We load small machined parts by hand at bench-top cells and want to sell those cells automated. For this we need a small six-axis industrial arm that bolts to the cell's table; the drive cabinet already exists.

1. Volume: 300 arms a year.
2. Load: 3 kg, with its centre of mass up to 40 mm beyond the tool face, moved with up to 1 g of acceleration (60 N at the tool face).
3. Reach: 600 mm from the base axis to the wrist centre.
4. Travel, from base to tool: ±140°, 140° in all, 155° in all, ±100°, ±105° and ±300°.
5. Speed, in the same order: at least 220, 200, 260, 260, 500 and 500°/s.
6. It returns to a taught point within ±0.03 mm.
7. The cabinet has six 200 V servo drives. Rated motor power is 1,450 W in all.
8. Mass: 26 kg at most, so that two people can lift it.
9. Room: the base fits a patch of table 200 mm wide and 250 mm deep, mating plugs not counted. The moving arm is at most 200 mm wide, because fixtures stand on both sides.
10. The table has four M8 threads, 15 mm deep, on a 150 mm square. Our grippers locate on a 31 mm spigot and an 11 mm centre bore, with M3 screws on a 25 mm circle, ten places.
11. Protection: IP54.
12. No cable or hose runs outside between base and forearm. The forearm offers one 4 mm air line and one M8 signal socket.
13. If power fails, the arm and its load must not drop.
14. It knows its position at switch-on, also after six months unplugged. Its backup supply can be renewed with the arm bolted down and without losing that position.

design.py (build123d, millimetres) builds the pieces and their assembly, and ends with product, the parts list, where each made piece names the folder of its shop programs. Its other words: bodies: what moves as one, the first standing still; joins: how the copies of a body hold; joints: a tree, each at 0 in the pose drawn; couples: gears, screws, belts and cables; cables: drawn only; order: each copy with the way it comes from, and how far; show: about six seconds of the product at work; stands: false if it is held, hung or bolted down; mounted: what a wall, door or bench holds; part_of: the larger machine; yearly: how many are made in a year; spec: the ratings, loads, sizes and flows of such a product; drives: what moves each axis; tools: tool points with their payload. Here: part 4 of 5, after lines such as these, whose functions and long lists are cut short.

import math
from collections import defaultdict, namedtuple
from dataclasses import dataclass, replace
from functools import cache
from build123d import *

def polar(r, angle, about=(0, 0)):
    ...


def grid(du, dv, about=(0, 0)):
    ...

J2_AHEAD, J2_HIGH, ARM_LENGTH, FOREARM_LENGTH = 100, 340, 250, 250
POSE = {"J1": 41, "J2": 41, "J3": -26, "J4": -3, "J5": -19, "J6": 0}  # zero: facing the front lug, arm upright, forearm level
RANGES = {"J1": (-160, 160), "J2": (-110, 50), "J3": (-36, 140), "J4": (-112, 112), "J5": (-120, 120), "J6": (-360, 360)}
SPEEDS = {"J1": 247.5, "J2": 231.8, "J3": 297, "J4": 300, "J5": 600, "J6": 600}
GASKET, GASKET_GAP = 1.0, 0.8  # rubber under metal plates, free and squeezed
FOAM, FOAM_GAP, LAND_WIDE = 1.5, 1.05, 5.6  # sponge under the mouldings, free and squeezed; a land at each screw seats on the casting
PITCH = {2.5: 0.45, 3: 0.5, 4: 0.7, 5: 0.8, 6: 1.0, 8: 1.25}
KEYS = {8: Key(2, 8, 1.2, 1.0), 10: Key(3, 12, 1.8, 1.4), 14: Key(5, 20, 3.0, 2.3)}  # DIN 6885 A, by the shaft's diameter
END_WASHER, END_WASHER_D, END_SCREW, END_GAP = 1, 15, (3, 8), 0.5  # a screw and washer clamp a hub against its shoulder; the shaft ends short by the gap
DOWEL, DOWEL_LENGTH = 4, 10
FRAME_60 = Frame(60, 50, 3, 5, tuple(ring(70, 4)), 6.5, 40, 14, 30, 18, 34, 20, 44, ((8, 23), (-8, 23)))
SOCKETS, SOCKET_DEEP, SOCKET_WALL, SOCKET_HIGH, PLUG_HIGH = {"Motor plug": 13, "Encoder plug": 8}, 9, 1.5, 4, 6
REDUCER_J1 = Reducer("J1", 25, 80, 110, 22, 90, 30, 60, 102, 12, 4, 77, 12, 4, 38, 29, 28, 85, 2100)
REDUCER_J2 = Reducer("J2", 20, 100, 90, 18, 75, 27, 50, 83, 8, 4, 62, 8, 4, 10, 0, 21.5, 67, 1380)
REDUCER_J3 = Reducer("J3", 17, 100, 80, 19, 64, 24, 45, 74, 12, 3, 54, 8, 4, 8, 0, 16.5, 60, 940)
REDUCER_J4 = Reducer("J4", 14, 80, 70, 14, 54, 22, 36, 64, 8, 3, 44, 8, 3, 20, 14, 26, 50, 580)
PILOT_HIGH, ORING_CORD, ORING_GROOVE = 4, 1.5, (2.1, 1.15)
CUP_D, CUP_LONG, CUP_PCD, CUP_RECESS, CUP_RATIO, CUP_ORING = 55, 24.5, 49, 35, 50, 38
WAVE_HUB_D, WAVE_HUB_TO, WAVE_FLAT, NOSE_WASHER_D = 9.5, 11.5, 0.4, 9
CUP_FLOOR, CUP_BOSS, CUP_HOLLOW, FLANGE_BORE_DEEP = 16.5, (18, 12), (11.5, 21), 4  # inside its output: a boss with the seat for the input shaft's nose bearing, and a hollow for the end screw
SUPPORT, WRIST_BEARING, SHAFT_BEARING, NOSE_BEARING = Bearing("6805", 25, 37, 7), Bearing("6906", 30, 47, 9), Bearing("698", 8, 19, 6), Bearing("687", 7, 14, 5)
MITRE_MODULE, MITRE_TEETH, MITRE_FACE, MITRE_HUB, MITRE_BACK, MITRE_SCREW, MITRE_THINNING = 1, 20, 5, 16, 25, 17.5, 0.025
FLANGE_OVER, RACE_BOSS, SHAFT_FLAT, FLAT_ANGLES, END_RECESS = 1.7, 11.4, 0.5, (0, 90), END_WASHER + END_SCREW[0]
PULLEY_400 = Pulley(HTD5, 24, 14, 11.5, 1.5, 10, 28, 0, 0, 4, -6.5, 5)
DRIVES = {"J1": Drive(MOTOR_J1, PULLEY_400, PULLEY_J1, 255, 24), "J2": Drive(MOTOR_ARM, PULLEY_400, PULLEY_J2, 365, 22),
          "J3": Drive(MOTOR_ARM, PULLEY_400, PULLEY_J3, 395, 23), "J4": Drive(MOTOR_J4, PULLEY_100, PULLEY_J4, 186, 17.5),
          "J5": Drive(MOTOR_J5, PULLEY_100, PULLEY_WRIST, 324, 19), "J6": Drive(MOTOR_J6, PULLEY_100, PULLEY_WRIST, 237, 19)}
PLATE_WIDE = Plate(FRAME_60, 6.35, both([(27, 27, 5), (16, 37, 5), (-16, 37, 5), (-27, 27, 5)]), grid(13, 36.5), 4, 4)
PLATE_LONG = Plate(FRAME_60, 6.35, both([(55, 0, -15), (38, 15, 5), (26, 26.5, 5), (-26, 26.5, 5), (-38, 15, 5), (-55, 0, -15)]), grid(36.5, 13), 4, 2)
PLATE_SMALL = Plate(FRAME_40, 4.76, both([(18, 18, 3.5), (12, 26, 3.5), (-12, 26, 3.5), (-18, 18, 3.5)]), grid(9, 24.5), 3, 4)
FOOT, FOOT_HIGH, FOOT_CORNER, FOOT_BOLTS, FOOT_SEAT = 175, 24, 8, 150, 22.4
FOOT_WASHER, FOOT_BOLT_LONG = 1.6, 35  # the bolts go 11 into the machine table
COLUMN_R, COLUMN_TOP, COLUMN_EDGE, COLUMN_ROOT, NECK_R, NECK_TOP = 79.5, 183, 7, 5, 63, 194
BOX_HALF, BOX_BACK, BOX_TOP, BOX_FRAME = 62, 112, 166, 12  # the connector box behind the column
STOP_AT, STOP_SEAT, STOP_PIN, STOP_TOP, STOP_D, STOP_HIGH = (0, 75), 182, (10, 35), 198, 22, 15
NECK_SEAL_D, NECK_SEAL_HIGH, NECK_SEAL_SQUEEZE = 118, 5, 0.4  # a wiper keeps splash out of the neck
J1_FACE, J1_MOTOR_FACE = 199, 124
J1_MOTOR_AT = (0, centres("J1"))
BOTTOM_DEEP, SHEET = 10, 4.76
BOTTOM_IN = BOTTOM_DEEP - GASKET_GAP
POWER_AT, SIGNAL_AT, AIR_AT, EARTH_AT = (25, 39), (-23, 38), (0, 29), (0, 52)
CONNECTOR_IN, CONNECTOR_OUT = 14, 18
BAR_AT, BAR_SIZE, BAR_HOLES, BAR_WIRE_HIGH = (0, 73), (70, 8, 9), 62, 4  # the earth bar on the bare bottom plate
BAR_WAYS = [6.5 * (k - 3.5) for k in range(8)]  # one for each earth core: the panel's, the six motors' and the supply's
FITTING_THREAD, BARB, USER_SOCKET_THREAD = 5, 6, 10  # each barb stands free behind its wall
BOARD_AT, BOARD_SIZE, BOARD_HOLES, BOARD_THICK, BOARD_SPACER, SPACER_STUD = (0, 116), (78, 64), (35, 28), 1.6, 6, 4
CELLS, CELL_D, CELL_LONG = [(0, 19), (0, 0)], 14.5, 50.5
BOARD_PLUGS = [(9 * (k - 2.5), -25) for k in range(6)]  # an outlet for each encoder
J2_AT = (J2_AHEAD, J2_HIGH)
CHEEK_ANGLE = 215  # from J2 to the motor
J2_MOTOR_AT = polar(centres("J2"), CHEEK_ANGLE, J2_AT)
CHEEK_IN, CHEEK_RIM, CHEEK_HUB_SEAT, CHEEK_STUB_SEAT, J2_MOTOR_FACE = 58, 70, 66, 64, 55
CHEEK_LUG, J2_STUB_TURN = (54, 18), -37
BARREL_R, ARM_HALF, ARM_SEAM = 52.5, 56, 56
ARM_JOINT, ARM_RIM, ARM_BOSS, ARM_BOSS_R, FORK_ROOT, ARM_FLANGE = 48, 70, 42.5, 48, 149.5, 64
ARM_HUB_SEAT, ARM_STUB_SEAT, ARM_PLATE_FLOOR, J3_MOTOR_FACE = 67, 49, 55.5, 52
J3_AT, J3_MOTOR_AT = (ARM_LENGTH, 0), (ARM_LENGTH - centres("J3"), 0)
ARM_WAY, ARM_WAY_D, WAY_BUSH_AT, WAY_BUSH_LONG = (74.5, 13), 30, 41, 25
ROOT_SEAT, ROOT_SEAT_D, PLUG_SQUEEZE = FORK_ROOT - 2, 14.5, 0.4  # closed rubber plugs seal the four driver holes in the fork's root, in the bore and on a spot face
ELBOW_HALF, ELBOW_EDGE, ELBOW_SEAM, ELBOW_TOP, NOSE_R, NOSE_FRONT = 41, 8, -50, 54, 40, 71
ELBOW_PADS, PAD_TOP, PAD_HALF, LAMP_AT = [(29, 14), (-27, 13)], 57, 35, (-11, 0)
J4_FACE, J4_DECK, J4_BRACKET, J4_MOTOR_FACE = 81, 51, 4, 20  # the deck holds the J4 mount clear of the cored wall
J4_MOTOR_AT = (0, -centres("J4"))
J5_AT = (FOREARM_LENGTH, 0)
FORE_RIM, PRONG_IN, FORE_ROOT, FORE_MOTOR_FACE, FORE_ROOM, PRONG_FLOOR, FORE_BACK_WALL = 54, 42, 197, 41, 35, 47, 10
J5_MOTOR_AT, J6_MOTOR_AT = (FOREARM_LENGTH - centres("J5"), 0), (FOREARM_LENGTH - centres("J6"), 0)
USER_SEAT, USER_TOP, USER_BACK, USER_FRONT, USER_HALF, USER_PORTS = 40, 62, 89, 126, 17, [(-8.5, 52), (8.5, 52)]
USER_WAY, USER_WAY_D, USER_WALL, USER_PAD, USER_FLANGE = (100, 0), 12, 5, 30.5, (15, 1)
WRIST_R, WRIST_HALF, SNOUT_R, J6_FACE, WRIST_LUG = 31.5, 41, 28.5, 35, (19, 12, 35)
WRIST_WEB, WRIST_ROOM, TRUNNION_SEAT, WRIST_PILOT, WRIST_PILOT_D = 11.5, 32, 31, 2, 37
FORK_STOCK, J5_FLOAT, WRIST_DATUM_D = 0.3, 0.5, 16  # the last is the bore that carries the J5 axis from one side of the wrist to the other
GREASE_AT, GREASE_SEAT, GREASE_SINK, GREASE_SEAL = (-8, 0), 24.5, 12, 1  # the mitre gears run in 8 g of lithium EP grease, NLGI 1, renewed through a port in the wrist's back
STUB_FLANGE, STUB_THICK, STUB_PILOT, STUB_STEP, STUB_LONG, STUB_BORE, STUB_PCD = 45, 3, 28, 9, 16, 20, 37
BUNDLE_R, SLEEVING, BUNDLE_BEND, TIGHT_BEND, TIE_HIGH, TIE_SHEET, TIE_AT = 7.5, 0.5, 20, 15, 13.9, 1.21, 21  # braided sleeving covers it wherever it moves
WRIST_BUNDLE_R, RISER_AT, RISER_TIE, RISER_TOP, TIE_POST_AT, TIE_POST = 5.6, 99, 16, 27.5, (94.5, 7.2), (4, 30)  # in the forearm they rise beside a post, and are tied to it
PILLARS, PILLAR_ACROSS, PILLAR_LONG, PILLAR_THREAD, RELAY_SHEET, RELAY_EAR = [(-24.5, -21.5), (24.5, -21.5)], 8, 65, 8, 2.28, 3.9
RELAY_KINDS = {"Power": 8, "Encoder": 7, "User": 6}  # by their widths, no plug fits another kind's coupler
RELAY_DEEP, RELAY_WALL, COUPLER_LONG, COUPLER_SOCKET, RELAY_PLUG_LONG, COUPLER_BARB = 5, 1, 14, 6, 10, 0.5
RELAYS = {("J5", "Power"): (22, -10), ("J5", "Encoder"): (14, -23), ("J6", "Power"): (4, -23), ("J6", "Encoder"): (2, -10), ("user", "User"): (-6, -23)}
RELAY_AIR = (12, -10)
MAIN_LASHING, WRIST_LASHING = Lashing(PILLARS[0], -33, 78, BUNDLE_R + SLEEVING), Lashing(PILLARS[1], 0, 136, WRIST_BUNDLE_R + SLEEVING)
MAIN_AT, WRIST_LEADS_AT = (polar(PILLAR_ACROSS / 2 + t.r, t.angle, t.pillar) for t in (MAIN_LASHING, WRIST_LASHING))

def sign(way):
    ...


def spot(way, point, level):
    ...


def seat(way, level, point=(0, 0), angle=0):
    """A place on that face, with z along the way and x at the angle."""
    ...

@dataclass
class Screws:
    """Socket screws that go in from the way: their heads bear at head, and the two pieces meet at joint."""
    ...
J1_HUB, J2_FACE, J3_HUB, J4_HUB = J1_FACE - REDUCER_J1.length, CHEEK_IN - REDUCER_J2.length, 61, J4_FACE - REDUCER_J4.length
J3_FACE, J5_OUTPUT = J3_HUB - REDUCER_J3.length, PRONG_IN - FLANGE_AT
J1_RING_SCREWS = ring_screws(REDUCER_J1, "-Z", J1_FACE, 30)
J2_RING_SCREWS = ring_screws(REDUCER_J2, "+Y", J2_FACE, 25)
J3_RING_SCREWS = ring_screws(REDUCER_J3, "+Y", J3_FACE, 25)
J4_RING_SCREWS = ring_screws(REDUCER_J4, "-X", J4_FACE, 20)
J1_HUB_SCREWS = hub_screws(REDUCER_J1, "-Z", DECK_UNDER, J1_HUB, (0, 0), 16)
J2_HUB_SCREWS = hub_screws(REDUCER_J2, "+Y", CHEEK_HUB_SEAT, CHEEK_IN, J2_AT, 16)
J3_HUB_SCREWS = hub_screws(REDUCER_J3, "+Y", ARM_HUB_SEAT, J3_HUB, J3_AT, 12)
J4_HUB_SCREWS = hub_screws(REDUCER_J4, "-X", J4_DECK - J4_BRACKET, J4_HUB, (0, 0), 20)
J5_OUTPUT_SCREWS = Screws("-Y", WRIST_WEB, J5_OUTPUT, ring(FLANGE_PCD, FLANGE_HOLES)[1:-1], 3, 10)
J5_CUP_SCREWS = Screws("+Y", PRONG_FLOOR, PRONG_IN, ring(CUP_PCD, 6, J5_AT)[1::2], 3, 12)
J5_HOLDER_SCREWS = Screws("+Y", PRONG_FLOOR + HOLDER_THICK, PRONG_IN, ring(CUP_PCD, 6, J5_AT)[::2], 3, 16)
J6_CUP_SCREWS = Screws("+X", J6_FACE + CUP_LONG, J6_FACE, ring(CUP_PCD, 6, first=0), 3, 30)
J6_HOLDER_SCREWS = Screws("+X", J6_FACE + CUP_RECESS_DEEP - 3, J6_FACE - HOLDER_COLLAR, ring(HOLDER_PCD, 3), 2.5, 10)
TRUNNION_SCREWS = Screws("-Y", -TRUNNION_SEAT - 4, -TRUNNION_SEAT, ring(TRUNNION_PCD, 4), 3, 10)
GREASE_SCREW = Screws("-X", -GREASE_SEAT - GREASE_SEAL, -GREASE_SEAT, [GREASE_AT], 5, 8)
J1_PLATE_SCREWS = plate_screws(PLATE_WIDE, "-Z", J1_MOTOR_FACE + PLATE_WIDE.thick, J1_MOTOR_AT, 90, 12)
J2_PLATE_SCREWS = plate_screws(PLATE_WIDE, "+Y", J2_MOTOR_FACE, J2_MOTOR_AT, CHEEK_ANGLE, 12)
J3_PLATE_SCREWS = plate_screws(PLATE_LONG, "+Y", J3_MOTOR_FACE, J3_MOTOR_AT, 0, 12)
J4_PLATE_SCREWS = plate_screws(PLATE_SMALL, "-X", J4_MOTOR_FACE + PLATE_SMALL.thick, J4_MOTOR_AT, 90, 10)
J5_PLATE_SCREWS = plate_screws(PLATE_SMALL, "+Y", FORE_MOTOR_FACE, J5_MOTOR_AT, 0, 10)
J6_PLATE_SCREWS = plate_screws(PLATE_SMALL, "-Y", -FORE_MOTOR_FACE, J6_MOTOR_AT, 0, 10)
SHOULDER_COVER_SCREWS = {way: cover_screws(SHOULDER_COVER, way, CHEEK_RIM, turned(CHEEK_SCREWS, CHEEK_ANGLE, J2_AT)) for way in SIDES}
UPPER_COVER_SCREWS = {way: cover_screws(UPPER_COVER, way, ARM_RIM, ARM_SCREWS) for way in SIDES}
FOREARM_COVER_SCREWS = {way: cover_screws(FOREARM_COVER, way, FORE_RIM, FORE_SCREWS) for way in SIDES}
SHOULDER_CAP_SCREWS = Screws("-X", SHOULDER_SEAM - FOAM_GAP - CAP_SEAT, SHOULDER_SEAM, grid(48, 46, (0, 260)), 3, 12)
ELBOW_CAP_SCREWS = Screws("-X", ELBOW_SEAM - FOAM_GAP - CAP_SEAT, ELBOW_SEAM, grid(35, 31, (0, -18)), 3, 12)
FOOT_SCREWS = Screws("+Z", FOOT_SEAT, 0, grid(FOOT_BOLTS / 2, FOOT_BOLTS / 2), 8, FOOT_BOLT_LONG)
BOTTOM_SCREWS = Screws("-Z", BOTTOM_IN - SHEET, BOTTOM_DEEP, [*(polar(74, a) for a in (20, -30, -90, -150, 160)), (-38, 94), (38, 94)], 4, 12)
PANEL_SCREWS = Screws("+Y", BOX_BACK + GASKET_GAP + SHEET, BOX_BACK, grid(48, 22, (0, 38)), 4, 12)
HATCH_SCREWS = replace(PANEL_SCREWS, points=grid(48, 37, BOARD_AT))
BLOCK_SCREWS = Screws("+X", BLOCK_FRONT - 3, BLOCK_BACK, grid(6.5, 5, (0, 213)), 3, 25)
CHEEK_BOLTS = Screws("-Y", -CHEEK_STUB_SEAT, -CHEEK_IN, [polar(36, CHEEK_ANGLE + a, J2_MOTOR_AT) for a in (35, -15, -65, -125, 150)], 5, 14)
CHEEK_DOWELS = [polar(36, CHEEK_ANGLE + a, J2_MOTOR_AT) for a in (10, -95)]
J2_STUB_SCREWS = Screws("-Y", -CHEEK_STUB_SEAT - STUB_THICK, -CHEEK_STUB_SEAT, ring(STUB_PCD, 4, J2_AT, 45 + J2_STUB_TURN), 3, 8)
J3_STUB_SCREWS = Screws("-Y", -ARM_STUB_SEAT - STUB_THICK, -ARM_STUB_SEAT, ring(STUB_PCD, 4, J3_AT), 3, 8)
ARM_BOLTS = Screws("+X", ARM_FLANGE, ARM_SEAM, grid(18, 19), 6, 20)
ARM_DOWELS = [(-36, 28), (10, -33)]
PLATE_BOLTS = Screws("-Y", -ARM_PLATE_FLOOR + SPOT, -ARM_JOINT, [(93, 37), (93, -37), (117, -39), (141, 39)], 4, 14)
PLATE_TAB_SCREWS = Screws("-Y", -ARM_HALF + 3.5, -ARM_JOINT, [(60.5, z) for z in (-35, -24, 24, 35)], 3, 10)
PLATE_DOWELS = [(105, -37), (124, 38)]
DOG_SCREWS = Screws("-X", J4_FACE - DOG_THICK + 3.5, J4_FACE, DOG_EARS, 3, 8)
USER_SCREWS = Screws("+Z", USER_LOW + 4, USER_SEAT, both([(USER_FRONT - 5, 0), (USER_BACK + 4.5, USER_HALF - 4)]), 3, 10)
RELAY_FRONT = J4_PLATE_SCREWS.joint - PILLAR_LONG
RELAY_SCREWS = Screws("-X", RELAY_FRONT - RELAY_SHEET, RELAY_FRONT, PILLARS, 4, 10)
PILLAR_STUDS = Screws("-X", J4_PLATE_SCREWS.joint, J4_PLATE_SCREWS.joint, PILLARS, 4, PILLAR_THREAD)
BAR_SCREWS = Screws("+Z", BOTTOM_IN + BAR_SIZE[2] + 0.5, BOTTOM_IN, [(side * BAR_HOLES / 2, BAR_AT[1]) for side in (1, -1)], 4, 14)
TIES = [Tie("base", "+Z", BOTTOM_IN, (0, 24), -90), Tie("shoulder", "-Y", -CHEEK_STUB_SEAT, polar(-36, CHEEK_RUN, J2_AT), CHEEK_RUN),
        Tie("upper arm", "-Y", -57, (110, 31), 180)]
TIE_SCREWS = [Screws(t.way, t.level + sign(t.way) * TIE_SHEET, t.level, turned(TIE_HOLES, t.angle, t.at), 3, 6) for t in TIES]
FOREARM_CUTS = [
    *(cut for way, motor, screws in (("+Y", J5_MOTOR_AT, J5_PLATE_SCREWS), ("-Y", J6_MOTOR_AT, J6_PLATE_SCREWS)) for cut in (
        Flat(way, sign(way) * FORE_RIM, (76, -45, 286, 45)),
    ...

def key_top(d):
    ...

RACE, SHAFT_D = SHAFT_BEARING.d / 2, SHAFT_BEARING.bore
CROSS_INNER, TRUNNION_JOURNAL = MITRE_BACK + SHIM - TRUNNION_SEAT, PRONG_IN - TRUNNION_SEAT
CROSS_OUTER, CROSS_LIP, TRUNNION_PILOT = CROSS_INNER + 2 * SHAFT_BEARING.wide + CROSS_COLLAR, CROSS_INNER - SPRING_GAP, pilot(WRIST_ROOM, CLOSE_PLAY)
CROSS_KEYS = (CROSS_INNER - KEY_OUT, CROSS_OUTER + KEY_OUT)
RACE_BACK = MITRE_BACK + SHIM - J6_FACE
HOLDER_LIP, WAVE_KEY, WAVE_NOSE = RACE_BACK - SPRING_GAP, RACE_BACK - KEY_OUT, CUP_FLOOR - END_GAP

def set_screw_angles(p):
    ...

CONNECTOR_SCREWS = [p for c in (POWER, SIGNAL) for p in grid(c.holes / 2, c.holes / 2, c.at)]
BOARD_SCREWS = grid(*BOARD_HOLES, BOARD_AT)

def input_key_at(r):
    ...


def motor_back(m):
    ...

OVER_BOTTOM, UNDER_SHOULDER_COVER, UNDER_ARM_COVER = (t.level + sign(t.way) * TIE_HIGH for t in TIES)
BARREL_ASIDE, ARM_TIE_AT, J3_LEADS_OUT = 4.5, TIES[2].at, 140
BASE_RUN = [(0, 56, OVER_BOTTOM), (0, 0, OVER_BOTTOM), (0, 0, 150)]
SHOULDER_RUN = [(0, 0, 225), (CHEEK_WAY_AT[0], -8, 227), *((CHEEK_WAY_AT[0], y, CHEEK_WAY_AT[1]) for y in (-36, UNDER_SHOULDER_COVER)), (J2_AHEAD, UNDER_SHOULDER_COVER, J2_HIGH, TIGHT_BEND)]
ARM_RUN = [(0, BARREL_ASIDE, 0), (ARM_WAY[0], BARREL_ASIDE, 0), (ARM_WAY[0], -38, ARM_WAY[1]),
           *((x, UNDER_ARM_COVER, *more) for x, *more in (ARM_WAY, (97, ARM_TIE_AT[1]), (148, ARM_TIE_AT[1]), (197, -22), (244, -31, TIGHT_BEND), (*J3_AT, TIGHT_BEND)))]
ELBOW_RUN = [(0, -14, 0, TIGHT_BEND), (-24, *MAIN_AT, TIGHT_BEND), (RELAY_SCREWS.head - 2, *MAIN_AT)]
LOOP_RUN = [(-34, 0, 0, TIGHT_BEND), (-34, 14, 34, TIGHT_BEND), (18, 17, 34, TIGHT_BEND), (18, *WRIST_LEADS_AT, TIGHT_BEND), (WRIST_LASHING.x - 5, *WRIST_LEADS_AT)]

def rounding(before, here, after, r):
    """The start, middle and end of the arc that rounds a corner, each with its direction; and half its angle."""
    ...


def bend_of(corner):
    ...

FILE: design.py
BASE_AT = Pos(0, 0, FOOT_BOLT_LONG - FOOT_WASHER - FOOT_SEAT)
SHOULDER_AT = BASE_AT * Rot(0, 0, POSE["J1"] - 90)
ARM_AT = SHOULDER_AT * Pos(J2_AHEAD, 0, J2_HIGH) * Rot(0, -90 - POSE["J2"], 0)
ELBOW_AT = ARM_AT * Pos(ARM_LENGTH, 0, 0) * Rot(0, 90 - POSE["J3"], 0)
FOREARM_AT = ELBOW_AT * Rot(POSE["J4"], 0, 0)
WRIST_AT = FOREARM_AT * Pos(FOREARM_LENGTH, 0, 0) * Rot(0, -POSE["J5"], 0)
FLANGE_FRAME = WRIST_AT * Rot(POSE["J6"], 0, 0)
LINKS = {"base": BASE_AT, "shoulder": SHOULDER_AT, "upper arm": ARM_AT, "elbow": ELBOW_AT, "forearm": FOREARM_AT, "wrist": WRIST_AT, "flange": FLANGE_FRAME}
PLACES, BODIES = defaultdict(list), {link: [] for link in LINKS}
JOINS, JOINTS, COUPLES, MOTOR_DRIVES, MOTOR_PLUGS = [], [], [], [], {}
OVER = Rot(180, 0, 0)


def point(at, *local):
    return [round(v, 3) for v in (at * Pos(*(local or (0, 0, 0)))).position]


def heading(at, *local):
    return [round(v, 6) for v in (at * Pos(*(local or (0, 0, 1)))).position - at.position]


def on(link, way, level, where=(0, 0), angle=0):
    return LINKS[link] * seat(way, level, where, angle)


def fit(piece, body, at=None):
    """Places one copy on a body, and gives its name."""
    PLACES[piece].append(LINKS[body] if at is None else at)
    BODIES.setdefault(body, []).append(f"{piece}-{len(PLACES[piece])}")
    return BODIES[body][-1]


def step(copies, at=None, travel=220):
    """A step of the order: the copies come in along the z axis of at."""
    return {"put": [copies] if isinstance(copies, str) else copies, **({"from": heading(at), "travel": travel} if at else {})}


def group(name, steps, at, travel=220):
    return [{"group": name, "steps": steps}, step("@" + name, at, travel)]


def screws_at(body, at, points, m, long):
    return step([fit(f"Screw M{m}x{long}", body, at * Pos(*p)) for p in points], at)


def screws(link, joint):
    return step([fit(f"Screw M{joint.m}x{joint.long}", link, on(link, joint.way, joint.head, p)) for p in joint.points], on(link, joint.way, 0))


def dowels(link, way, face, points, host):
    pins = [fit("Dowel", link, on(link, way, face - sign(way) * DOWEL_LENGTH / 2, p)) for p in points]
    JOINS.extend([piece, host, "press"] for piece in pins)
    return step(pins, on(link, way, 0))


def pin(name, link, way, top, at, size, host):
    piece = fit(name, link, on(link, way, top - sign(way) * size[1], at))
    JOINS.append([piece, host, "press"])
    return step(piece, on(link, way, 0))


def hinge(name, parent, child, at, **more):
    JOINTS.append({"name": name, "type": "hinge", "on": parent, "moves": child, "at": point(at), "axis": heading(at), **more})


def axis(name, parent, child, at):
    """The range is the controller's; J1 and J4, which have no brake and carry the harness, have a stop beyond it."""
    hinge(name, parent, child, at, range=[end - POSE[name] for end in RANGES[name]])


def bearing(b, at, outer_body, inner_body):
    return [fit(f"Bearing {b.name} outer ring", outer_body, at), fit(f"Bearing {b.name} inner ring", inner_body, at)]


def support_bearing(at, link, inner_body, housing):
    rings = bearing(SUPPORT, at, link, inner_body)
    JOINS.append([rings[0], housing, "press"])
    return rings


def o_ring(bore, body, at):
    return fit(f"O-ring {bore}", body, at * Pos(0, 0, ORING_GROOVE[1] / 2))


def set_screw(body, at, m, long, bears):
    head = at * Rot(0, 90, 0) * Pos(0, 0, bears + long)
    return step(fit(f"Set screw M{m}x{long}", body, head), head, 40)


def key_name(d):
    return f"Key {KEYS[d].wide}x{KEYS[d].long}"


def key(body, shaft, d, at, out=1):
    """Brought along the shaft from its end, which lies toward out, and pushed into its seat."""
    piece = fit(key_name(d), body, at)
    JOINS.append([piece, shaft, "press"])
    return {"put": [piece], "path": [heading(at, KEYS[d].in_shaft + 0.3, 0, 0), heading(at, 0, 0, 40 * out)]}


def end_clamp(body, face, washer="End washer"):
    """The washer and screw on a hub's face."""
    return [step(fit(washer, body, face), face), screws_at(body, face * Pos(0, 0, END_WASHER), [(0, 0)], *END_SCREW)]


def pulley_on(piece, p, body, at, side):
    """The pulley, slid on from the side, and its screws."""
    wheel, bears = fit(piece, body, at), key_top(p.bore) if p.bore in KEYS else p.bore / 2 - SHAFT_FLAT
    fixing = [set_screw(body, at * Rot(0, 0, a) * Pos(0, 0, p.screw_at), p.screw, p.screw_long, bears) for a in set_screw_angles(p)]
    return wheel, [step(wheel, side), *(fixing or end_clamp(body, at * Pos(0, 0, END_RECESS - p.flange) * OVER))]


def hat_reducer(r, parent, child, parent_at, child_at):
    """Gives the steps that put its O-ring, the unit and its key on the link that it moves."""
    parts = [fit(f"{r.name} reducer ring", child, child_at), fit(f"{r.name} reducer hub", parent, parent_at), fit(f"{r.name} wave generator", f"{r.name} input", parent_at)]
    hinge(f"{r.name} input", parent, f"{r.name} input", parent_at)
    way = Vector(heading(parent_at)).dot(Vector(next(j["axis"] for j in JOINTS if j["name"] == r.name)))
    COUPLES.append({"follows": f"{r.name} input", "drive": r.name, "ratio": -r.ratio * round(way), "between": [parts[2], parts[0]], "unit": True})
    keys = [] if r.bore else [key(f"{r.name} input", parts[2], r.shaft, parent_at * Pos(0, 0, input_key_at(r)))]
    return [step(o_ring(r.oring, child, child_at), child_at), step(parts, child_at), *keys]


def cup_reducer(joint, parent, child, parent_at, child_at):
    parts = [fit("Wrist reducer housing", parent, parent_at), fit("Wrist reducer output", child, child_at), fit("Wrist wave generator", f"{joint} input", parent_at)]
    hinge(f"{joint} input", parent, f"{joint} input", parent_at)
    COUPLES.append({"follows": f"{joint} input", "drive": joint, "ratio": -CUP_RATIO, "between": [parts[2], parts[1]], "unit": True})
    return parts, o_ring(CUP_ORING, parent, parent_at)


PLATE_NAMES = {PLATE_WIDE.outline[0]: "Wide motor plate", PLATE_LONG.outline[0]: "Long motor plate", PLATE_SMALL.outline[0]: "Small motor plate"}
TORQUES = {"J1": (82, 178), "J2": (52, 107), "J3": (31, 70), "J4": (10, 30), "J5": (3.7, 12), "J6": (3.7, 12)}  # N m, rated and peak: the reducers' limits


def motor_drive(joint, link, at, plate, plate_joint, driven, driven_joint, driven_at):
    """The motor on its plate, with pulley and plugs, built on the bench. The belts of J1 and J4 lie behind their motors:
    they are hung on first, and the motor's pulley, which has no flange at its end, slides into the slack loop."""
    m, p, rotor = DRIVES[joint].motor, DRIVES[joint].driver, f"{joint} rotor"
    parts = [fit(f"{m.name} stator", link, at), fit(f"{m.name} rotor", rotor, at), fit(f"{m.name} encoder", link, at)]
    parts += [fit(f"{m.name} brake", link, at)] if m.braked else []
    MOTOR_PLUGS[joint] = [at * Pos(*s, motor_back(m) - SOCKET_HIGH) for s in m.frame.sockets]
    plugs = [fit(name, link, s) for name, s in zip(SOCKETS, MOTOR_PLUGS[joint])]
    JOINS.extend([plug, parts[2], "press"] for plug in plugs)  # each also latches in its socket
    flipped = at * Pos(0, 0, plate.thick) * OVER
    holes = [(x, -y) for x, y in m.frame.holes]
    middle = at * Pos(0, 0, DRIVES[joint].plane)
    wheel, wheel_steps = pulley_on("Large motor pulley" if p is PULLEY_400 else "Small motor pulley", p, rotor, middle * Pos(0, 0, -p.belting.wide / 2 - 0.5), at)
    bench = [step(parts), key(rotor, parts[1], m.frame.shaft, at * Pos(0, 0, m.frame.key_at)), step(fit(PLATE_NAMES[plate.outline[0]], link, flipped), at),
             screws_at(link, at * Pos(0, 0, -m.frame.flange) * OVER, holes, m.frame.screw, 12 if m.frame is FRAME_60 else 10), *wheel_steps, step(plugs, at * OVER)]
    along = Vector(heading(at))
    centre = driven_at.position + along * (middle.position - driven_at.position).dot(along)
    belt = fit(f"{joint} belt", link, Location(Plane(centre, middle.position - centre, along)))
    hinge(rotor, link, rotor, at)
    COUPLES.append({"follows": rotor, "drive": driven_joint, "between": [wheel, driven], "belt": belt})
    MOTOR_DRIVES.append({"joint": joint, "by": parts[:2], "rated": TORQUES[joint][0], "peak": TORQUES[joint][1], "speed": SPEEDS[joint], "brake": m.braked,
                         **({"with": "J5"} if joint == "J6" else {})})
    motor, loop = [*group(f"{joint} motor", bench, on(link, plate_joint.way, 0)), screws(link, plate_joint)], [{"put": [belt], "in_place": "wound"}]
    return loop + motor if joint in ("J1", "J4") else motor + loop


def driven_pulley(joint, piece, body, shaft_at, motor_at):
    """In line with the motor's pulley, with its flange on the other side of the belt."""
    p, along = DRIVES[joint].driven, Vector(heading(motor_at))
    rise = DRIVES[joint].plane + p.belting.wide / 2 + 0.5
    centre = shaft_at.position + along * ((motor_at.position - shaft_at.position).dot(along) + rise)
    return pulley_on(piece, p, body, Location(Plane(centre, heading(shaft_at, 1, 0, 0), -along)), shaft_at)


def input_cartridge(joint, link, at, holder_piece):
    """A wave generator's shaft: its bearing is pressed on first, and then slides into the holder, onto the spring."""
    body, case, spring = f"{joint} input", fit(holder_piece, link, at), fit("Wave spring", link, at * Pos(0, 0, HOLDER_LIP))
    shaft, rings = fit("Wave shaft", body, at), bearing(SHAFT_BEARING, at * Pos(0, 0, RACE_BACK), link, body)
    JOINS.append([shaft, rings[1], "press"])
    return shaft, [step(case), step(spring, at), *group(f"{joint} shaft", [step(shaft), step(rings, at * OVER)], at), key(body, shaft, SHAFT_D, at * Pos(0, 0, WAVE_KEY), -1)]


def wave_generator(joint, wave, shaft, output_body, at):
    rings = bearing(NOSE_BEARING, at * Pos(0, 0, WAVE_HUB_TO), output_body, f"{joint} input")
    JOINS.append([shaft, rings[1], "press"])
    return [step(wave, at), step(rings, at), *end_clamp(f"{joint} input", at * Pos(0, 0, CUP_FLOOR), "Nose washer")]


def mitre_gear(body, at, side):
    """Gives the gear, the step of its shim, which goes on before the key, and its own steps."""
    gear, shim = fit("Mitre gear", body, at), fit("Shim", body, at * Pos(0, 0, MITRE_BACK))
    return gear, step(shim, side), [step(gear, side), set_screw(body, at * Pos(0, 0, MITRE_SCREW), 3, 3, key_top(SHAFT_D))]


def stub(link, joint, centre, angle):
    piece, bush = fit("Stub", link, on(link, "+Y", joint.joint, centre, angle)), fit("Stub bush", link, on(link, "+Y", joint.head, centre))
    JOINS.append([bush, piece, "snap"])
    return [step(piece, on(link, "-Y", 0)), screws(link, joint), step(bush, on(link, "-Y", 0))]


def harness_bracket(k, sleeve_name):
    t = TIES[k]
    at = on(t.body, t.way, t.level, t.at, t.angle)
    bracket = fit("Harness bracket", t.body, at)
    return [step(bracket, at), screws(t.body, TIE_SCREWS[k]), *sleeved(sleeve_name, "Cable tie", t.body, at, bracket)]


def tied(name, link, at, *held):
    tie = fit(name, link, at)
    JOINS.extend([tie, piece, "tie"] for piece in held)
    return {"put": [tie], "in_place": "tied"}


def sleeved(name, tie, link, at, holder):
    """The sleeving is wrapped round the bundle, and the tie round both it and the holder."""
    wrap = fit(f"{name} sleeving", link)
    return [{"put": [wrap], "in_place": "wound"}, tied(tie, link, at * Rot(0, 0, 180), holder, wrap)]


def relay():
    """The forearm's leads are plugged into the plate before it is screwed on; the main harness's are plugged in from behind."""
    ahead, behind, front, rear = on("elbow", "+X", 0), on("elbow", "-X", 0), [], []
    pillars = [fit("Pillar", "elbow", on("elbow", "-X", PILLAR_STUDS.joint, t.pillar, t.angle)) for t in (MAIN_LASHING, WRIST_LASHING)]
    plate, couplers = fit("Relay plate", "elbow", on("elbow", "+X", RELAY_SCREWS.head)), []
    for (_, kind), at in RELAYS.items():
        middle = on("elbow", "+X", RELAY_FRONT - RELAY_SHEET / 2, at)
        couplers.append(fit(f"{kind} coupler", "elbow", middle))
        for plugs, end in ((front, COUPLER_LONG / 2 - COUPLER_SOCKET), (rear, COUPLER_SOCKET - COUPLER_LONG / 2 - RELAY_PLUG_LONG)):
            plugs.append(fit(f"{kind} relay plug", "elbow", middle * Pos(0, 0, end)))
            JOINS.append([plugs[-1], couplers[-1], "press"])  # and latched
        JOINS.append([couplers[-1], plate, "snap"])
    bench = [step(plate), step(couplers, ahead), step(fit("Air fitting", "elbow", on("elbow", "+X", RELAY_FRONT, RELAY_AIR)), ahead), step(front, ahead)]
    main, loop = (sleeved(name, f"{name} tie", "elbow", ELBOW_AT * Pos(t.x, *at) * Rot(t.angle - 90, 0, 0), pillar)
                  for name, t, at, pillar in zip(("Elbow", "Loop"), (MAIN_LASHING, WRIST_LASHING), (MAIN_AT, WRIST_LEADS_AT), pillars))
    return [step(pillars, behind), *loop, *group("relay", bench, behind), screws("elbow", RELAY_SCREWS), *main, step(rear, behind)]


def covers(link, name, joints, about=(0, 0), angle=0):
    steps = []
    for way, joint in joints.items():
        at = on(link, way, joint.joint, about, angle)
        steps += [step(fit(f"{name} gasket", link, at), at), step(fit(f"{name} cover", link, at * Pos(0, 0, FOAM_GAP)), at), screws(link, joint)]
    return steps


def cap(link, name, joint):
    behind = on(link, "-X", 0)
    return [step(fit(f"{name} cap gasket", link, on(link, "+X", joint.joint - FOAM)), behind),
            step(fit(f"{name} cap", link, LINKS[link] * Pos(-FOAM_GAP, 0, 0)), behind), screws(link, joint)]


axis("J1", "base", "shoulder", on("base", "+Z", J1_FACE))
axis("J2", "shoulder", "upper arm", on("shoulder", "-Y", 0, J2_AT))
axis("J3", "upper arm", "elbow", on("upper arm", "-Y", 0, J3_AT))
axis("J4", "elbow", "forearm", on("elbow", "+X", J4_FACE))
axis("J5", "forearm", "wrist", on("forearm", "-Y", 0, J5_AT))
axis("J6", "wrist", "flange", on("wrist", "+X", J6_FACE))


def build_j1():
    up, down, motor = on("base", "+Z", 0), on("base", "-Z", 0), on("base", "+Z", J1_MOTOR_FACE, J1_MOTOR_AT, 90)
    hub_at, ring_at = on("base", "-Z", J1_FACE), on("shoulder", "-Z", J1_FACE)
    unit = hat_reducer(REDUCER_J1, "base", "shoulder", hub_at, ring_at)
    wheel, wheel_steps = driven_pulley("J1", "J1 pulley", "J1 input", hub_at, motor)
    bench = [step(fit("Shoulder", "shoulder")), step(fit("J1 sleeve", "shoulder", ring_at), down), *unit, screws("shoulder", J1_RING_SCREWS), *wheel_steps]
    base, collar = fit("Base", "base"), fit("Stop buffer", "base", on("base", "+Z", STOP_SEAT, STOP_AT))
    stop, wiper = pin("Stop pin", "base", "+Z", STOP_TOP, STOP_AT, STOP_PIN, base), fit("Neck seal", "base", on("base", "+Z", NECK_TOP - NECK_SEAL_HIGH))
    JOINS.extend([[collar, stop["put"][0], "press"], [wiper, base, "press"]])
    return [step(base), stop, step(collar, up), step(wiper, up),
            *group("shoulder", bench, up), screws("base", J1_HUB_SCREWS), *motor_drive("J1", "base", motor, PLATE_WIDE, J1_PLATE_SCREWS, wheel, "J1 input", hub_at),
            step(fit("Zero block", "shoulder"), on("shoulder", "+X", 0)), screws("shoulder", BLOCK_SCREWS)]


def build_j2():
    near, motor = on("shoulder", "-Y", 0), on("shoulder", "+Y", J2_MOTOR_FACE, J2_MOTOR_AT, CHEEK_ANGLE - 180)
    hub_at, barrel = on("shoulder", "+Y", J2_FACE, J2_AT), fit("Barrel", "upper arm")
    unit = hat_reducer(REDUCER_J2, "shoulder", "upper arm", hub_at, on("upper arm", "+Y", J2_FACE))
    rings = support_bearing(on("upper arm", "+Y", -CHEEK_STUB_SEAT + STUB_STEP), "upper arm", "shoulder", barrel)
    way = on("upper arm", "+X", WAY_BUSH_AT)
    bush = fit("Way bush", "upper arm", way)
    JOINS.append([bush, barrel, "press"])
    bench = [step(barrel), *unit, screws("upper arm", J2_RING_SCREWS), step(rings, near), step(bush, way), dowels("upper arm", "+X", ARM_SEAM, ARM_DOWELS, barrel)]
    wheel, wheel_steps = driven_pulley("J2", "J2 pulley", "J2 input", hub_at, motor)
    return [*group("barrel", bench, near), screws("shoulder", J2_HUB_SCREWS), dowels("shoulder", "-Y", -CHEEK_IN, CHEEK_DOWELS, "Shoulder-1"),
            step(fit("Cheek", "shoulder"), near), screws("shoulder", CHEEK_BOLTS), *stub("shoulder", J2_STUB_SCREWS, J2_AT, J2_STUB_TURN), *wheel_steps,
            *motor_drive("J2", "shoulder", motor, PLATE_WIDE, J2_PLATE_SCREWS, wheel, "J2 input", hub_at)]


def build_j3():
    near, along, motor = on("upper arm", "-Y", 0), on("upper arm", "+X", 0), on("upper arm", "+Y", J3_MOTOR_FACE, J3_MOTOR_AT)
    arm, elbow, hub_at = fit("Upper arm", "upper arm"), fit("Elbow", "elbow"), on("upper arm", "+Y", J3_FACE, J3_AT)
    plugs = [fit("Hole plug", "upper arm", on("upper arm", "+X", ROOT_SEAT, p)) for p in ARM_BOLTS.points]
    JOINS.extend([plug, arm, "press"] for plug in plugs)
    unit = hat_reducer(REDUCER_J3, "upper arm", "elbow", hub_at, on("elbow", "+Y", J3_FACE))
    rings = support_bearing(on("elbow", "+Y", -ARM_STUB_SEAT + STUB_STEP), "elbow", "upper arm", elbow)
    lamp = on("elbow", "+Z", ELBOW_TOP - 0.5, LAMP_AT)
    bench = [step(elbow), *unit, screws("elbow", J3_RING_SCREWS), step(rings, near), step(fit("Servo lamp", "elbow", lamp), lamp)]
    wheel, wheel_steps = driven_pulley("J3", "J3 pulley", "J3 input", hub_at, motor)
    return [step(arm, along), screws("upper arm", ARM_BOLTS), step(plugs, along), *group("elbow", bench, near), screws("upper arm", J3_HUB_SCREWS),
            dowels("upper arm", "-Y", -ARM_JOINT, PLATE_DOWELS, arm), step(fit("Side plate", "upper arm"), near), screws("upper arm", PLATE_BOLTS), screws("upper arm", PLATE_TAB_SCREWS),
            *stub("upper arm", J3_STUB_SCREWS, J3_AT, 0), *wheel_steps, *motor_drive("J3", "upper arm", motor, PLATE_LONG, J3_PLATE_SCREWS, wheel, "J3 input", hub_at)]


def build_j4():
    ahead, behind, top, motor = on("elbow", "+X", 0), on("elbow", "-X", 0), on("forearm", "+Z", 0), on("elbow", "+X", J4_MOTOR_FACE, J4_MOTOR_AT, 90)
    hub_at, ring_at = on("elbow", "-X", J4_FACE), on("forearm", "-X", J4_FACE)
    unit = hat_reducer(REDUCER_J4, "elbow", "forearm", hub_at, ring_at)
    wheel, wheel_steps = driven_pulley("J4", "J4 pulley", "J4 input", hub_at, motor)
    ports = [fit(piece, "forearm", on("forearm", "+X", USER_FRONT, p)) for piece, p in zip(("User socket", "Air fitting"), USER_PORTS)]
    bush = fit("User bush", "forearm", on("forearm", "+Z", USER_SEAT, USER_WAY))
    JOINS.append([bush, "Forearm-1", "press"])  # and its flange is shut in under the box
    box = [step(fit("User box", "forearm")), step(ports, ahead)]  # the tube and the user cable go onto the ports before the box is screwed down
    post = pin("Tie post", "forearm", "+Z", USER_SEAT - USER_FLANGE[1], TIE_POST_AT, TIE_POST, "Forearm-1")
    bench = [step(fit("Forearm", "forearm")), post, step(bush, top), step(fit("J4 sleeve", "forearm", ring_at), behind), *unit, screws("forearm", J4_RING_SCREWS),
             *wheel_steps, step(fit("J4 dog", "forearm"), behind), screws("forearm", DOG_SCREWS)]
    return [*group("forearm", bench, ahead), step(fit("J4 mount", "elbow"), behind), screws("elbow", J4_HUB_SCREWS),
            *motor_drive("J4", "elbow", motor, PLATE_SMALL, J4_PLATE_SCREWS, wheel, "J4 input", hub_at), *relay(),
            tied("Forearm tie", "forearm", FOREARM_AT * Pos(RISER_AT, 0, RISER_TIE) * Rot(0, -90, 0), post["put"][0]),
            step(fit("User gasket", "forearm", on("forearm", "+Z", USER_SEAT)), top), *group("user box", box, top, 60), screws("forearm", USER_SCREWS)]

def build_wrist():
    far, near, out = on("forearm", "+Y", 0), on("forearm", "-Y", 0), on("wrist", "+X", 0)
    j5_at, j6_at, cross_at = on("forearm", "-Y", PRONG_IN, J5_AT), on("wrist", "+X", J6_FACE), on("wrist", "-Y", -TRUNNION_SEAT)
    j5_unit, j5_seal = cup_reducer("J5", "forearm", "wrist", j5_at, on("wrist", "-Y", PRONG_IN))
    j6_unit, j6_seal = cup_reducer("J6", "wrist", "flange", j6_at, on("flange", "+X", J6_FACE))
    j6_shaft, (*j6_cartridge, j6_key) = input_cartridge("J6", "wrist", j6_at, "J6 holder")
    j6_gear, j6_shim, j6_gear_steps = mitre_gear("J6 input", on("wrist", "+X", 0), j6_at * OVER)
    port = on("wrist", "-X", -GREASE_SEAT, GREASE_AT)
    bench = [step(fit("Wrist", "wrist")), step(j5_unit[:2], far), screws("wrist", J5_OUTPUT_SCREWS),
             *group("J6 input", [*j6_cartridge, j6_shim, j6_key, *j6_gear_steps], out), screws("wrist", J6_HOLDER_SCREWS), *wave_generator("J6", j6_unit[2], j6_shaft, "flange", j6_at),
             step(j6_seal, out), step(j6_unit[:2], out), screws("wrist", J6_CUP_SCREWS), step(fit("Sealing washer", "wrist", port), port), screws("wrist", GREASE_SCREW), step(j5_seal, far)]
    j5_shaft, j5_cartridge = input_cartridge("J5", "forearm", j5_at, "J5 holder")
    j5_cartridge += wave_generator("J5", j5_unit[2], j5_shaft, "wrist", j5_at)
    # The cross shaft lies on the J5 axis, in the trunnion; its gear stands half a tooth round, to mesh.
    shaft_at, trunnion = cross_at * Rot(0, 0, 180 / MITRE_TEETH), fit("Trunnion", "wrist", cross_at)
    pairs = [bearing(SHAFT_BEARING, cross_at * Pos(0, 0, z), "wrist", "J6 cross shaft") for z in (CROSS_INNER, CROSS_OUTER - SHAFT_BEARING.wide)]
    clip, shaft = fit("Circlip 19", "wrist", cross_at * Pos(0, 0, CROSS_OUTER)), fit("Cross shaft", "J6 cross shaft", shaft_at)
    cross_gear, cross_shim, cross_gear_steps = mitre_gear("J6 cross shaft", shaft_at * Pos(0, 0, -TRUNNION_SEAT), far)
    cartridge = [step(trunnion), step(fit("Wave spring", "wrist", cross_at * Pos(0, 0, CROSS_LIP)), near),
                 *group("cross shaft", [step(shaft), step(pairs[0], far), step(pairs[1], near)], near), step(clip, near), cross_shim,
                 *(key("J6 cross shaft", shaft, SHAFT_D, shaft_at * Pos(0, 0, z), out) for z, out in zip(CROSS_KEYS, (-1, 1))), *cross_gear_steps]
    rings = bearing(WRIST_BEARING, cross_at * Pos(0, 0, TRUNNION_JOURNAL), "forearm", "wrist")  # its outer ring floats in the prong
    big_clip = fit("Circlip 30", "wrist", cross_at * Pos(0, 0, TRUNNION_JOURNAL + WRIST_BEARING.wide))
    JOINS.extend([[clip, trunnion, "snap"], [big_clip, trunnion, "snap"], [rings[1], trunnion, "press"], *([shaft, pair[1], "press"] for pair in pairs)])
    # The J6 motor stands in the forearm, so it also turns with J5 to keep the tool still; its couple follows J6 alone
    hinge("J6 cross shaft", "wrist", "J6 cross shaft", cross_at)
    COUPLES.append({"follows": "J6 cross shaft", "drive": "J6 input", "ratio": -1, "between": [cross_gear, j6_gear]})
    j5_motor, j6_motor = on("forearm", "+Y", FORE_MOTOR_FACE, J5_MOTOR_AT), on("forearm", "-Y", -FORE_MOTOR_FACE, J6_MOTOR_AT)
    j5_wheel, j5_wheel_steps = driven_pulley("J5", "Wrist pulley", "J5 input", j5_at * OVER, j5_motor)
    j6_wheel, j6_wheel_steps = driven_pulley("J6", "Wrist pulley", "J6 cross shaft", shaft_at, j6_motor)
    # The wrist slides into the fork clear of the reducer's face. The holder's screws stay finger-tight until the 6906 is in; then all six are tightened.
    into_fork = {"put": ["@wrist"], "path": [heading(FOREARM_AT, 0, -2 * FORK_STOCK, 0), heading(FOREARM_AT, 220, 0, 0)]}
    return [{"group": "wrist", "steps": bench}, into_fork, *group("J5 input", j5_cartridge, far), screws("forearm", J5_HOLDER_SCREWS),
            *group("trunnion", cartridge, near), screws("wrist", TRUNNION_SCREWS), step(rings, near), step(big_clip, near), screws("forearm", J5_CUP_SCREWS), *j5_wheel_steps, *j6_wheel_steps,
            *motor_drive("J5", "forearm", j5_motor, PLATE_SMALL, J5_PLATE_SCREWS, j5_wheel, "J5 input", j5_at),
            *motor_drive("J6", "forearm", j6_motor, PLATE_SMALL, J6_PLATE_SCREWS, j6_wheel, "J6 cross shaft", cross_at)]


PANEL_OUT, PANEL_IN = PANEL_SCREWS.head, BOX_BACK + GASKET_GAP
BOARD_FACE = on("base", "-Y", PANEL_IN - BOARD_SPACER - BOARD_THICK, BOARD_AT)
EARTH_LUG = on("base", "-Y", PANEL_IN, EARTH_AT, 180)


def close_up():
    back, inward, up, down = (on("base", way, 0) for way in ("+Y", "-Y", "+Z", "-Z"))
    board = fit("Battery board", "base", BOARD_FACE * Pos(0, 0, -BOARD_THICK))
    holders, cells = ([fit(piece, "base", BOARD_FACE * Pos(*p)) for p in CELLS] for piece in ("Cell holder", "Backup cell"))
    sockets, plugs = ([fit(piece, "base", BOARD_FACE * Pos(*p)) for p in BOARD_PLUGS] for piece in ("Board socket", "Board plug"))
    JOINS.extend([*([part, board, "solder"] for part in (*holders, *sockets)), *([plug, socket, "press"] for plug, socket in zip(plugs, sockets)),
                  *([cell, holder, "snap"] for cell, holder in zip(cells, holders))])
    panel = [step(fit("Connector panel", "base", on("base", "-Y", PANEL_OUT))),
             step([fit(piece, "base", on("base", "+Y", PANEL_OUT, p)) for piece, p in (("Power connector", POWER_AT), ("Signal connector", SIGNAL_AT), ("Air fitting", AIR_AT))], back),
             screws("base", Screws("+Y", PANEL_OUT + 2, PANEL_OUT, CONNECTOR_SCREWS, 3, 6)),
             step(fit("Earth lug", "base", EARTH_LUG), inward), step(fit("Lock washer", "base", EARTH_LUG * Pos(0, 0, 0.8)), inward),
             screws("base", Screws("-Y", PANEL_IN - 1.3, PANEL_IN, [EARTH_AT], 4, 6))]
    hatch = [step(fit("Battery cover", "base", on("base", "-Y", PANEL_OUT))),
             step([fit("Board spacer", "base", on("base", "-Y", PANEL_IN, p)) for p in BOARD_SCREWS], inward), step(board, inward), step([*holders, *sockets], inward),
             screws_at("base", BOARD_FACE, grid(*BOARD_HOLES), 3, 6), step(cells, inward), step(plugs, inward)]
    bottom = [step(fit("Bottom plate", "base", on("base", "+Z", BOTTOM_SCREWS.head))), step(fit("Earth bar", "base", on("base", "+Z", BOTTOM_IN, BAR_AT)), up),
              step([fit("Lock washer", "base", on("base", "+Z", BOTTOM_IN + BAR_SIZE[2], p)) for p in BAR_SCREWS.points], up), screws("base", BAR_SCREWS), *harness_bracket(0, "Base")]
    return [*harness_bracket(1, "Shoulder"), *harness_bracket(2, "Arm"),
            step(fit("Panel gasket", "base", on("base", "-Y", BOX_BACK + GASKET)), back), *group("panel", panel, back), screws("base", PANEL_SCREWS),
            step(fit("Bottom gasket", "base", on("base", "+Z", BOTTOM_DEEP - GASKET)), down), *group("bottom", bottom, down), screws("base", BOTTOM_SCREWS),
            step(fit("Battery gasket", "base", on("base", "-Y", BOX_BACK + GASKET)), back), *group("hatch", hatch, back), screws("base", HATCH_SCREWS),
            *cap("shoulder", "Shoulder", SHOULDER_CAP_SCREWS), *cap("elbow", "Elbow", ELBOW_CAP_SCREWS),
            *covers("shoulder", "Shoulder", SHOULDER_COVER_SCREWS, J2_AT, CHEEK_ANGLE), *covers("upper arm", "Upper arm", UPPER_COVER_SCREWS), *covers("forearm", "Forearm", FOREARM_COVER_SCREWS)]


def bolt_down():
    """The finished robot goes onto its table; washers and bolts come in from the side, under the arm."""
    return [{"put": [fit(piece, "base", on("base", "+Z", level, p))], "path": [[0, 0, FOOT_BOLT_LONG + 5], [math.copysign(220, p[0]), 0, 0]]}
            for p in FOOT_SCREWS.points for piece, level in (("Washer M8", FOOT_SEAT), (f"Screw M8x{FOOT_BOLT_LONG}", FOOT_SEAT + FOOT_WASHER))]


ORDER = [*build_j1(), *build_j2(), *build_j3(), *build_j4(), *build_wrist(), *close_up(), *bolt_down()]


# ======== The harness ========
# Each lead is a few loose, fine-stranded ETFE cores; the leads are laced together, greased where they twist, and sleeved. The main harness and the forearm's
# are each built and tested on a board, and threaded plug by plug. Each lead: its diameter, and its place in the bundle as radius and angle.
MOTOR_LEADS = {"J2": ((4.5, 5.2, 118), (3, 5.95, 277)), "J3": ((4.5, 5.2, 316), (3, 5.95, 247)), "J4": ((3, 5.95, 199), (3, 5.95, 42)),
               "J5": ((3.5, 3.75, 169), (3, 3.5, 223)), "J6": ((3, 4, 71), (3, 1.3, 108))}  # power and brake, encoder
J1_LEADS, LAMP_LEADS, USER_LEAD, AIR_TUBE, THIN_LEAD = (4, 3), ((1.5, 6.5, 17), (1.5, 6.35, 2)), (3, 1.75, 284), (4, 3.2, 12), 1.5
TURN_PAST, TURN_WIDE, RISER_TURN, LACED_FROM = 18, 35, 33, 50  # the last: where the earth cores and backup pairs are laced into their motors' leads


def place(link, *local):
    return link, Vector(point(LINKS[link], *local))


def trunk(*runs):
    return [(*place(link, *corner[:3]), bend_of(corner)) for link, run in runs for corner in run]


MAIN_TRUNK = trunk(("base", BASE_RUN), ("shoulder", SHOULDER_RUN), ("upper arm", ARM_RUN), ("elbow", ELBOW_RUN))
WRIST_TRUNK = trunk(("forearm", [(RISER_AT, 0, RISER_TOP), (RISER_AT, 0, 0, TIGHT_BEND)]), ("elbow", LOOP_RUN))
TO_SHOULDER_TIE, TO_ARM_TIE = 7, 13  # how many corners lie before those ties


def strand(middle, offset):
    """The corners of one cable that starts that far from the bundle's middle, each with its bend radius."""
    corners = []
    for (_, before, _), (link, here, bend), (_, after, _) in zip([middle[0], *middle], middle, [*middle[1:], middle[-1]]):
        come, go = ((b - a).normalized() if (b - a).length else None for a, b in ((before, here), (here, after)))
        come, go = come or go, go or come
        mitre, inward = (come + go).normalized(), go - come
        bend -= offset.dot((go - come * go.dot(come)).normalized()) if inward.length > 1e-3 else 0
        corners.append((link, here + offset - come * (offset.dot(mitre) / come.dot(mitre)), bend))
        offset -= mitre * (2 * offset.dot(mitre))
    return corners


def main_strand(r, angle):
    return strand(MAIN_TRUNK, spot("Y", polar(r, angle), 0))


def wrist_strand(r, angle):
    """From the tie in the elbow to the top of the riser in the forearm."""
    return strand(WRIST_TRUNK, Vector(heading(FOREARM_AT, *polar(r, angle + RISER_TURN), 0)))[::-1]


def bend_radius(d, corner):
    return max([*corner[2:], 3.2 * d])


def cable(d, finish, corners):
    """A cable through its corners, each rounded with its own radius or with a little over three diameters."""
    def mark(link, at, way):
        return [link, [round(v, 2) for v in at], [round(v, 4) for v in way]]
    through = [mark(corners[0][0], corners[0][1], (corners[1][1] - corners[0][1]).normalized())]
    for before, corner, after in zip(corners, corners[1:], corners[2:]):
        link, (start, middle, end, half) = corner[0], rounding(before[1], corner[1], after[1], bend_radius(d, corner))
        if half > 0.02:
            through += [mark(link, *start)] * (math.dist(through[-1][1], start[0]) > 1.5) + [mark(link, *middle)] * (half > 0.4)
        through.append(mark(link, *end))
    return {"d": d, "finish": finish, "through": [*through, mark(corners[-1][0], corners[-1][1], (corners[-1][1] - corners[-2][1]).normalized())]}


def from_connector(centre, r, angle):
    x, z = polar(r, angle, centre)
    return [place("base", x, BEHIND_CONNECTORS - back, z) for back in (0, 11)]


def into_plug(joint, link, k, rise):
    return [(link, Vector(point(MOTOR_PLUGS[joint][k], 0, 0, -PLUG_HIGH - high))) for high in (rise, 0)]


def beside(corner, link, x=None, y=None, z=None):
    """A corner, moved in its link's frame to the coordinates that are given."""
    local = (LINKS[link].inverse() * Pos(corner[1])).position
    return place(link, *(old if new is None else new for old, new in zip(local, (x, y, z))))


def turn_back(corner, tie, wide, high):
    """From the corner through the tie and back, so that the tie takes the twist of the joint before it, and the plug does not."""
    at = on(tie.body, tie.way, tie.level, tie.at, tie.angle)
    _, y, z = (at.inverse() * Pos(corner[1])).position
    return [(tie.body, Vector(point(at, TURN_PAST, *across))) for across in ((y, z), (y + wide, high))]


def into_relay(run, at, reach, depth):
    """A lead of the main harness turns round in the elbow's cap, and ends that far behind the plate."""
    return [*run[:-1], beside(run[-1], "elbow", x=depth), *(place("elbow", x, *at) for x in (depth, RELAY_SCREWS.head - reach))]


def out_of_relay(run, at, reach):
    """A lead of the forearm's harness starts that far before the plate, and swings over into its bundle."""
    return [place("elbow", RELAY_FRONT + reach, *at), place("elbow", -24, *at), beside(run[0], "elbow", x=-12), *run[1:-1]]


RELAY_DEPTHS = {("J5", "Power"): -72, ("J5", "Encoder"): -72, ("J6", "Power"): -68, ("J6", "Encoder"): -63, ("user", "User"): -63, "air": -67}
PLUG_REACH = (COUPLER_LONG - RELAY_SHEET) / 2 - COUPLER_SOCKET + RELAY_PLUG_LONG
BEHIND_CONNECTORS = PANEL_IN - CONNECTOR_IN


def main_lead(joint, k):
    """From where the bundle begins to the motor's plug, or to the relay plate. k: 0 for power, 1 for the encoder."""
    run, which = main_strand(*MOTOR_LEADS[joint][k][1:]), (joint, list(RELAY_KINDS)[k])
    if joint == "J2":
        return [*run[:TO_SHOULDER_TIE], *turn_back(run[TO_SHOULDER_TIE - 1], TIES[1], TURN_WIDE, TIE_HIGH), *into_plug(joint, "shoulder", k, 23)]
    if joint == "J3":
        out, round_encoder = beside(run[TO_ARM_TIE - 1], "upper arm", x=J3_LEADS_OUT - 4 * k), place("upper arm", 156 - 10 * k, UNDER_ARM_COVER - 2 - 4 * k, -22 - 12 * k)
        return [*run[:TO_ARM_TIE], out, round_encoder, *into_plug(joint, "upper arm", k, 15 + 4 * k)]
    if joint == "J4":
        return [*run[:-1], beside(run[-1], "elbow", x=-56 - 4 * k), *into_plug(joint, "elbow", k, 16 + 4 * k)]
    return into_relay(run, RELAYS[which], PLUG_REACH, RELAY_DEPTHS[which])


def forearm_lead(joint, k):
    run = wrist_strand(*MOTOR_LEADS[joint][k][1:])
    start = [*out_of_relay(run, RELAYS[joint, list(RELAY_KINDS)[k]], PLUG_REACH), run[-1][:2]]
    if joint == "J5":
        return [*start, *(place("forearm", RISER_AT, y, z) for y, z in ((-27, RISER_TOP), (-27, 2), (-63.5, 2))), *into_plug(joint, "forearm", k, 12.5 - k)]
    return [*start, place("forearm", 142, 22 + 4 * k, RISER_TOP), *into_plug(joint, "forearm", k, 15 + 4 * k)]


def laced_in(joint, k):
    """The way of a core that joins a motor's lead in the base, and runs on inside it."""
    first, *rest = main_lead(joint, k)
    return [beside(first, "base", y=LACED_FROM), *((*corner[:2], bend_radius(MOTOR_LEADS[joint][k][0], corner)) for corner in rest)]


def motor_cables():
    cables = []
    for k, (connector, finish) in enumerate(((POWER_AT, "orange rubber"), (SIGNAL_AT, "black rubber"))):
        start = place("base", connector[0], BEHIND_CONNECTORS, connector[1] - 9)
        cables.append(cable(J1_LEADS[k], finish, [start, *[beside(start, "base", y=78)] * (k == 0), *into_plug("J1", "base", k, 18)]))
        for joint, leads in MOTOR_LEADS.items():
            d, *slot = leads[k]
            cables.append(cable(d, finish, [*from_connector(connector, *slot), *main_lead(joint, k)]))
        cables += [cable(MOTOR_LEADS[joint][k][0], finish, forearm_lead(joint, k)) for joint in ("J5", "J6")]
    return cables


def user_cables():
    cables = []
    for (d, *slot), finish, x in zip(LAMP_LEADS, ("red rubber", "grey rubber"), (LAMP_AT[0] - 1.5, LAMP_AT[0] + 1.5)):
        run, back = main_strand(*slot), x - 40
        end = [beside(run[-1], "elbow", x=back), place("elbow", back, -14, 20), place("elbow", x, -14, 24), place("elbow", x, 0, 30), place("elbow", x, 0, ELBOW_TOP - 12.5)]
        cables.append(cable(d, finish, [*from_connector(SIGNAL_AT, *slot), *run[:-1], *end]))
    (d, *slot), at, (y, z) = USER_LEAD, RELAYS["user", "User"], USER_PORTS[0]
    run = wrist_strand(*slot)
    cables += [cable(d, "grey rubber", [*from_connector(SIGNAL_AT, *slot), *into_relay(main_strand(*slot), at, PLUG_REACH, RELAY_DEPTHS["user", "User"])]),
               cable(d, "grey rubber", [*out_of_relay(run, at, PLUG_REACH), beside(run[-1], "forearm", z=z), place("forearm", USER_FRONT - USER_SOCKET_THREAD, y, z)])]
    (d, *slot), (y, z), on_barb = AIR_TUBE, USER_PORTS[1], FITTING_THREAD + 1  # the tube is pushed 5 onto each barb
    run, start = wrist_strand(*slot), [place("base", AIR_AT[0], y, AIR_AT[1]) for y in (PANEL_OUT - on_barb, 85)]
    return [*cables, cable(d, "blue plastic", [*start, *into_relay(main_strand(*slot), RELAY_AIR, on_barb - RELAY_SHEET, RELAY_DEPTHS["air"])]),
            cable(d, "blue plastic", [*out_of_relay(run, RELAY_AIR, 5), beside(run[-1], "forearm", z=z), *(place("forearm", USER_FRONT - x, y, z) for x in (BARB + FITTING_THREAD, on_barb))])]


def earth_cables():
    def way(k, side):
        return [place("base", BAR_WAYS[k], BAR_AT[1] + side * y, BOTTOM_IN + BAR_WIRE_HIGH) for y in (0, 10.5)]
    lug, pin = ("base", (EARTH_LUG * Pos(12, 0, 1.8)).position), place("base", POWER_AT[0] + 6, BEHIND_CONNECTORS, POWER_AT[1] - 8)
    return [cable(2, "green rubber", [*way(0, 1), beside(lug, "base", x=-37, y=84), beside(lug, "base", x=-37), lug]),
            cable(2, "green rubber", [*way(7, 1), beside(pin, "base", y=BAR_AT[1] + 12), pin]),
            cable(THIN_LEAD, "green rubber", [*way(1, -1), *into_plug("J1", "base", 0, 16)]),
            *(cable(THIN_LEAD, "green rubber", [*way(k, -1), *laced_in(joint, 0)]) for k, joint in enumerate(MOTOR_LEADS, 2))]


def backup_cables():
    """They hang in a loop beside the J1 motor, long enough for the battery cover to come 90 off the base."""
    cables = []
    for k, (at, joint) in enumerate(zip(BOARD_PLUGS, DRIVES)):
        plug, aside, behind = ("base", Vector(point(BOARD_FACE, *at, 9))), -46 + k * THIN_LEAD, 91 - k * THIN_LEAD
        loop = [beside(plug, "base", y=behind), beside(plug, "base", x=aside, y=behind), beside(plug, "base", x=aside, y=25), place("base", aside, 25, 30)]
        end = into_plug(joint, "base", 1, 16) if joint == "J1" else [place("base", aside, 62 - k * THIN_LEAD, 30), *laced_in(joint, 1)]
        cables.append(cable(THIN_LEAD, "red rubber", [plug, *loop, *end]))
    return cables


# ======== What each piece is ========
WHITE, BLUE = "#eceaee paint", "#93b5ea plastic"


def made(name, material, finish, **more):
    return {name: {"folder": name.lower().replace(" ", "_"), "material": material, "finish": finish, **more}}


def bought(name, what, material, finish, grams, *threads, **more):
    return {name: {"bought": what, "material": material, "finish": finish, "grams": round(grams, 1), **({"threads": list(threads)} if threads else {}), **more}}


def thread(m, where, start, end, male=False):
    return {"male": male, "d": m, "pitch": PITCH[m], "from": [*where, start], "to": [*where, end]}
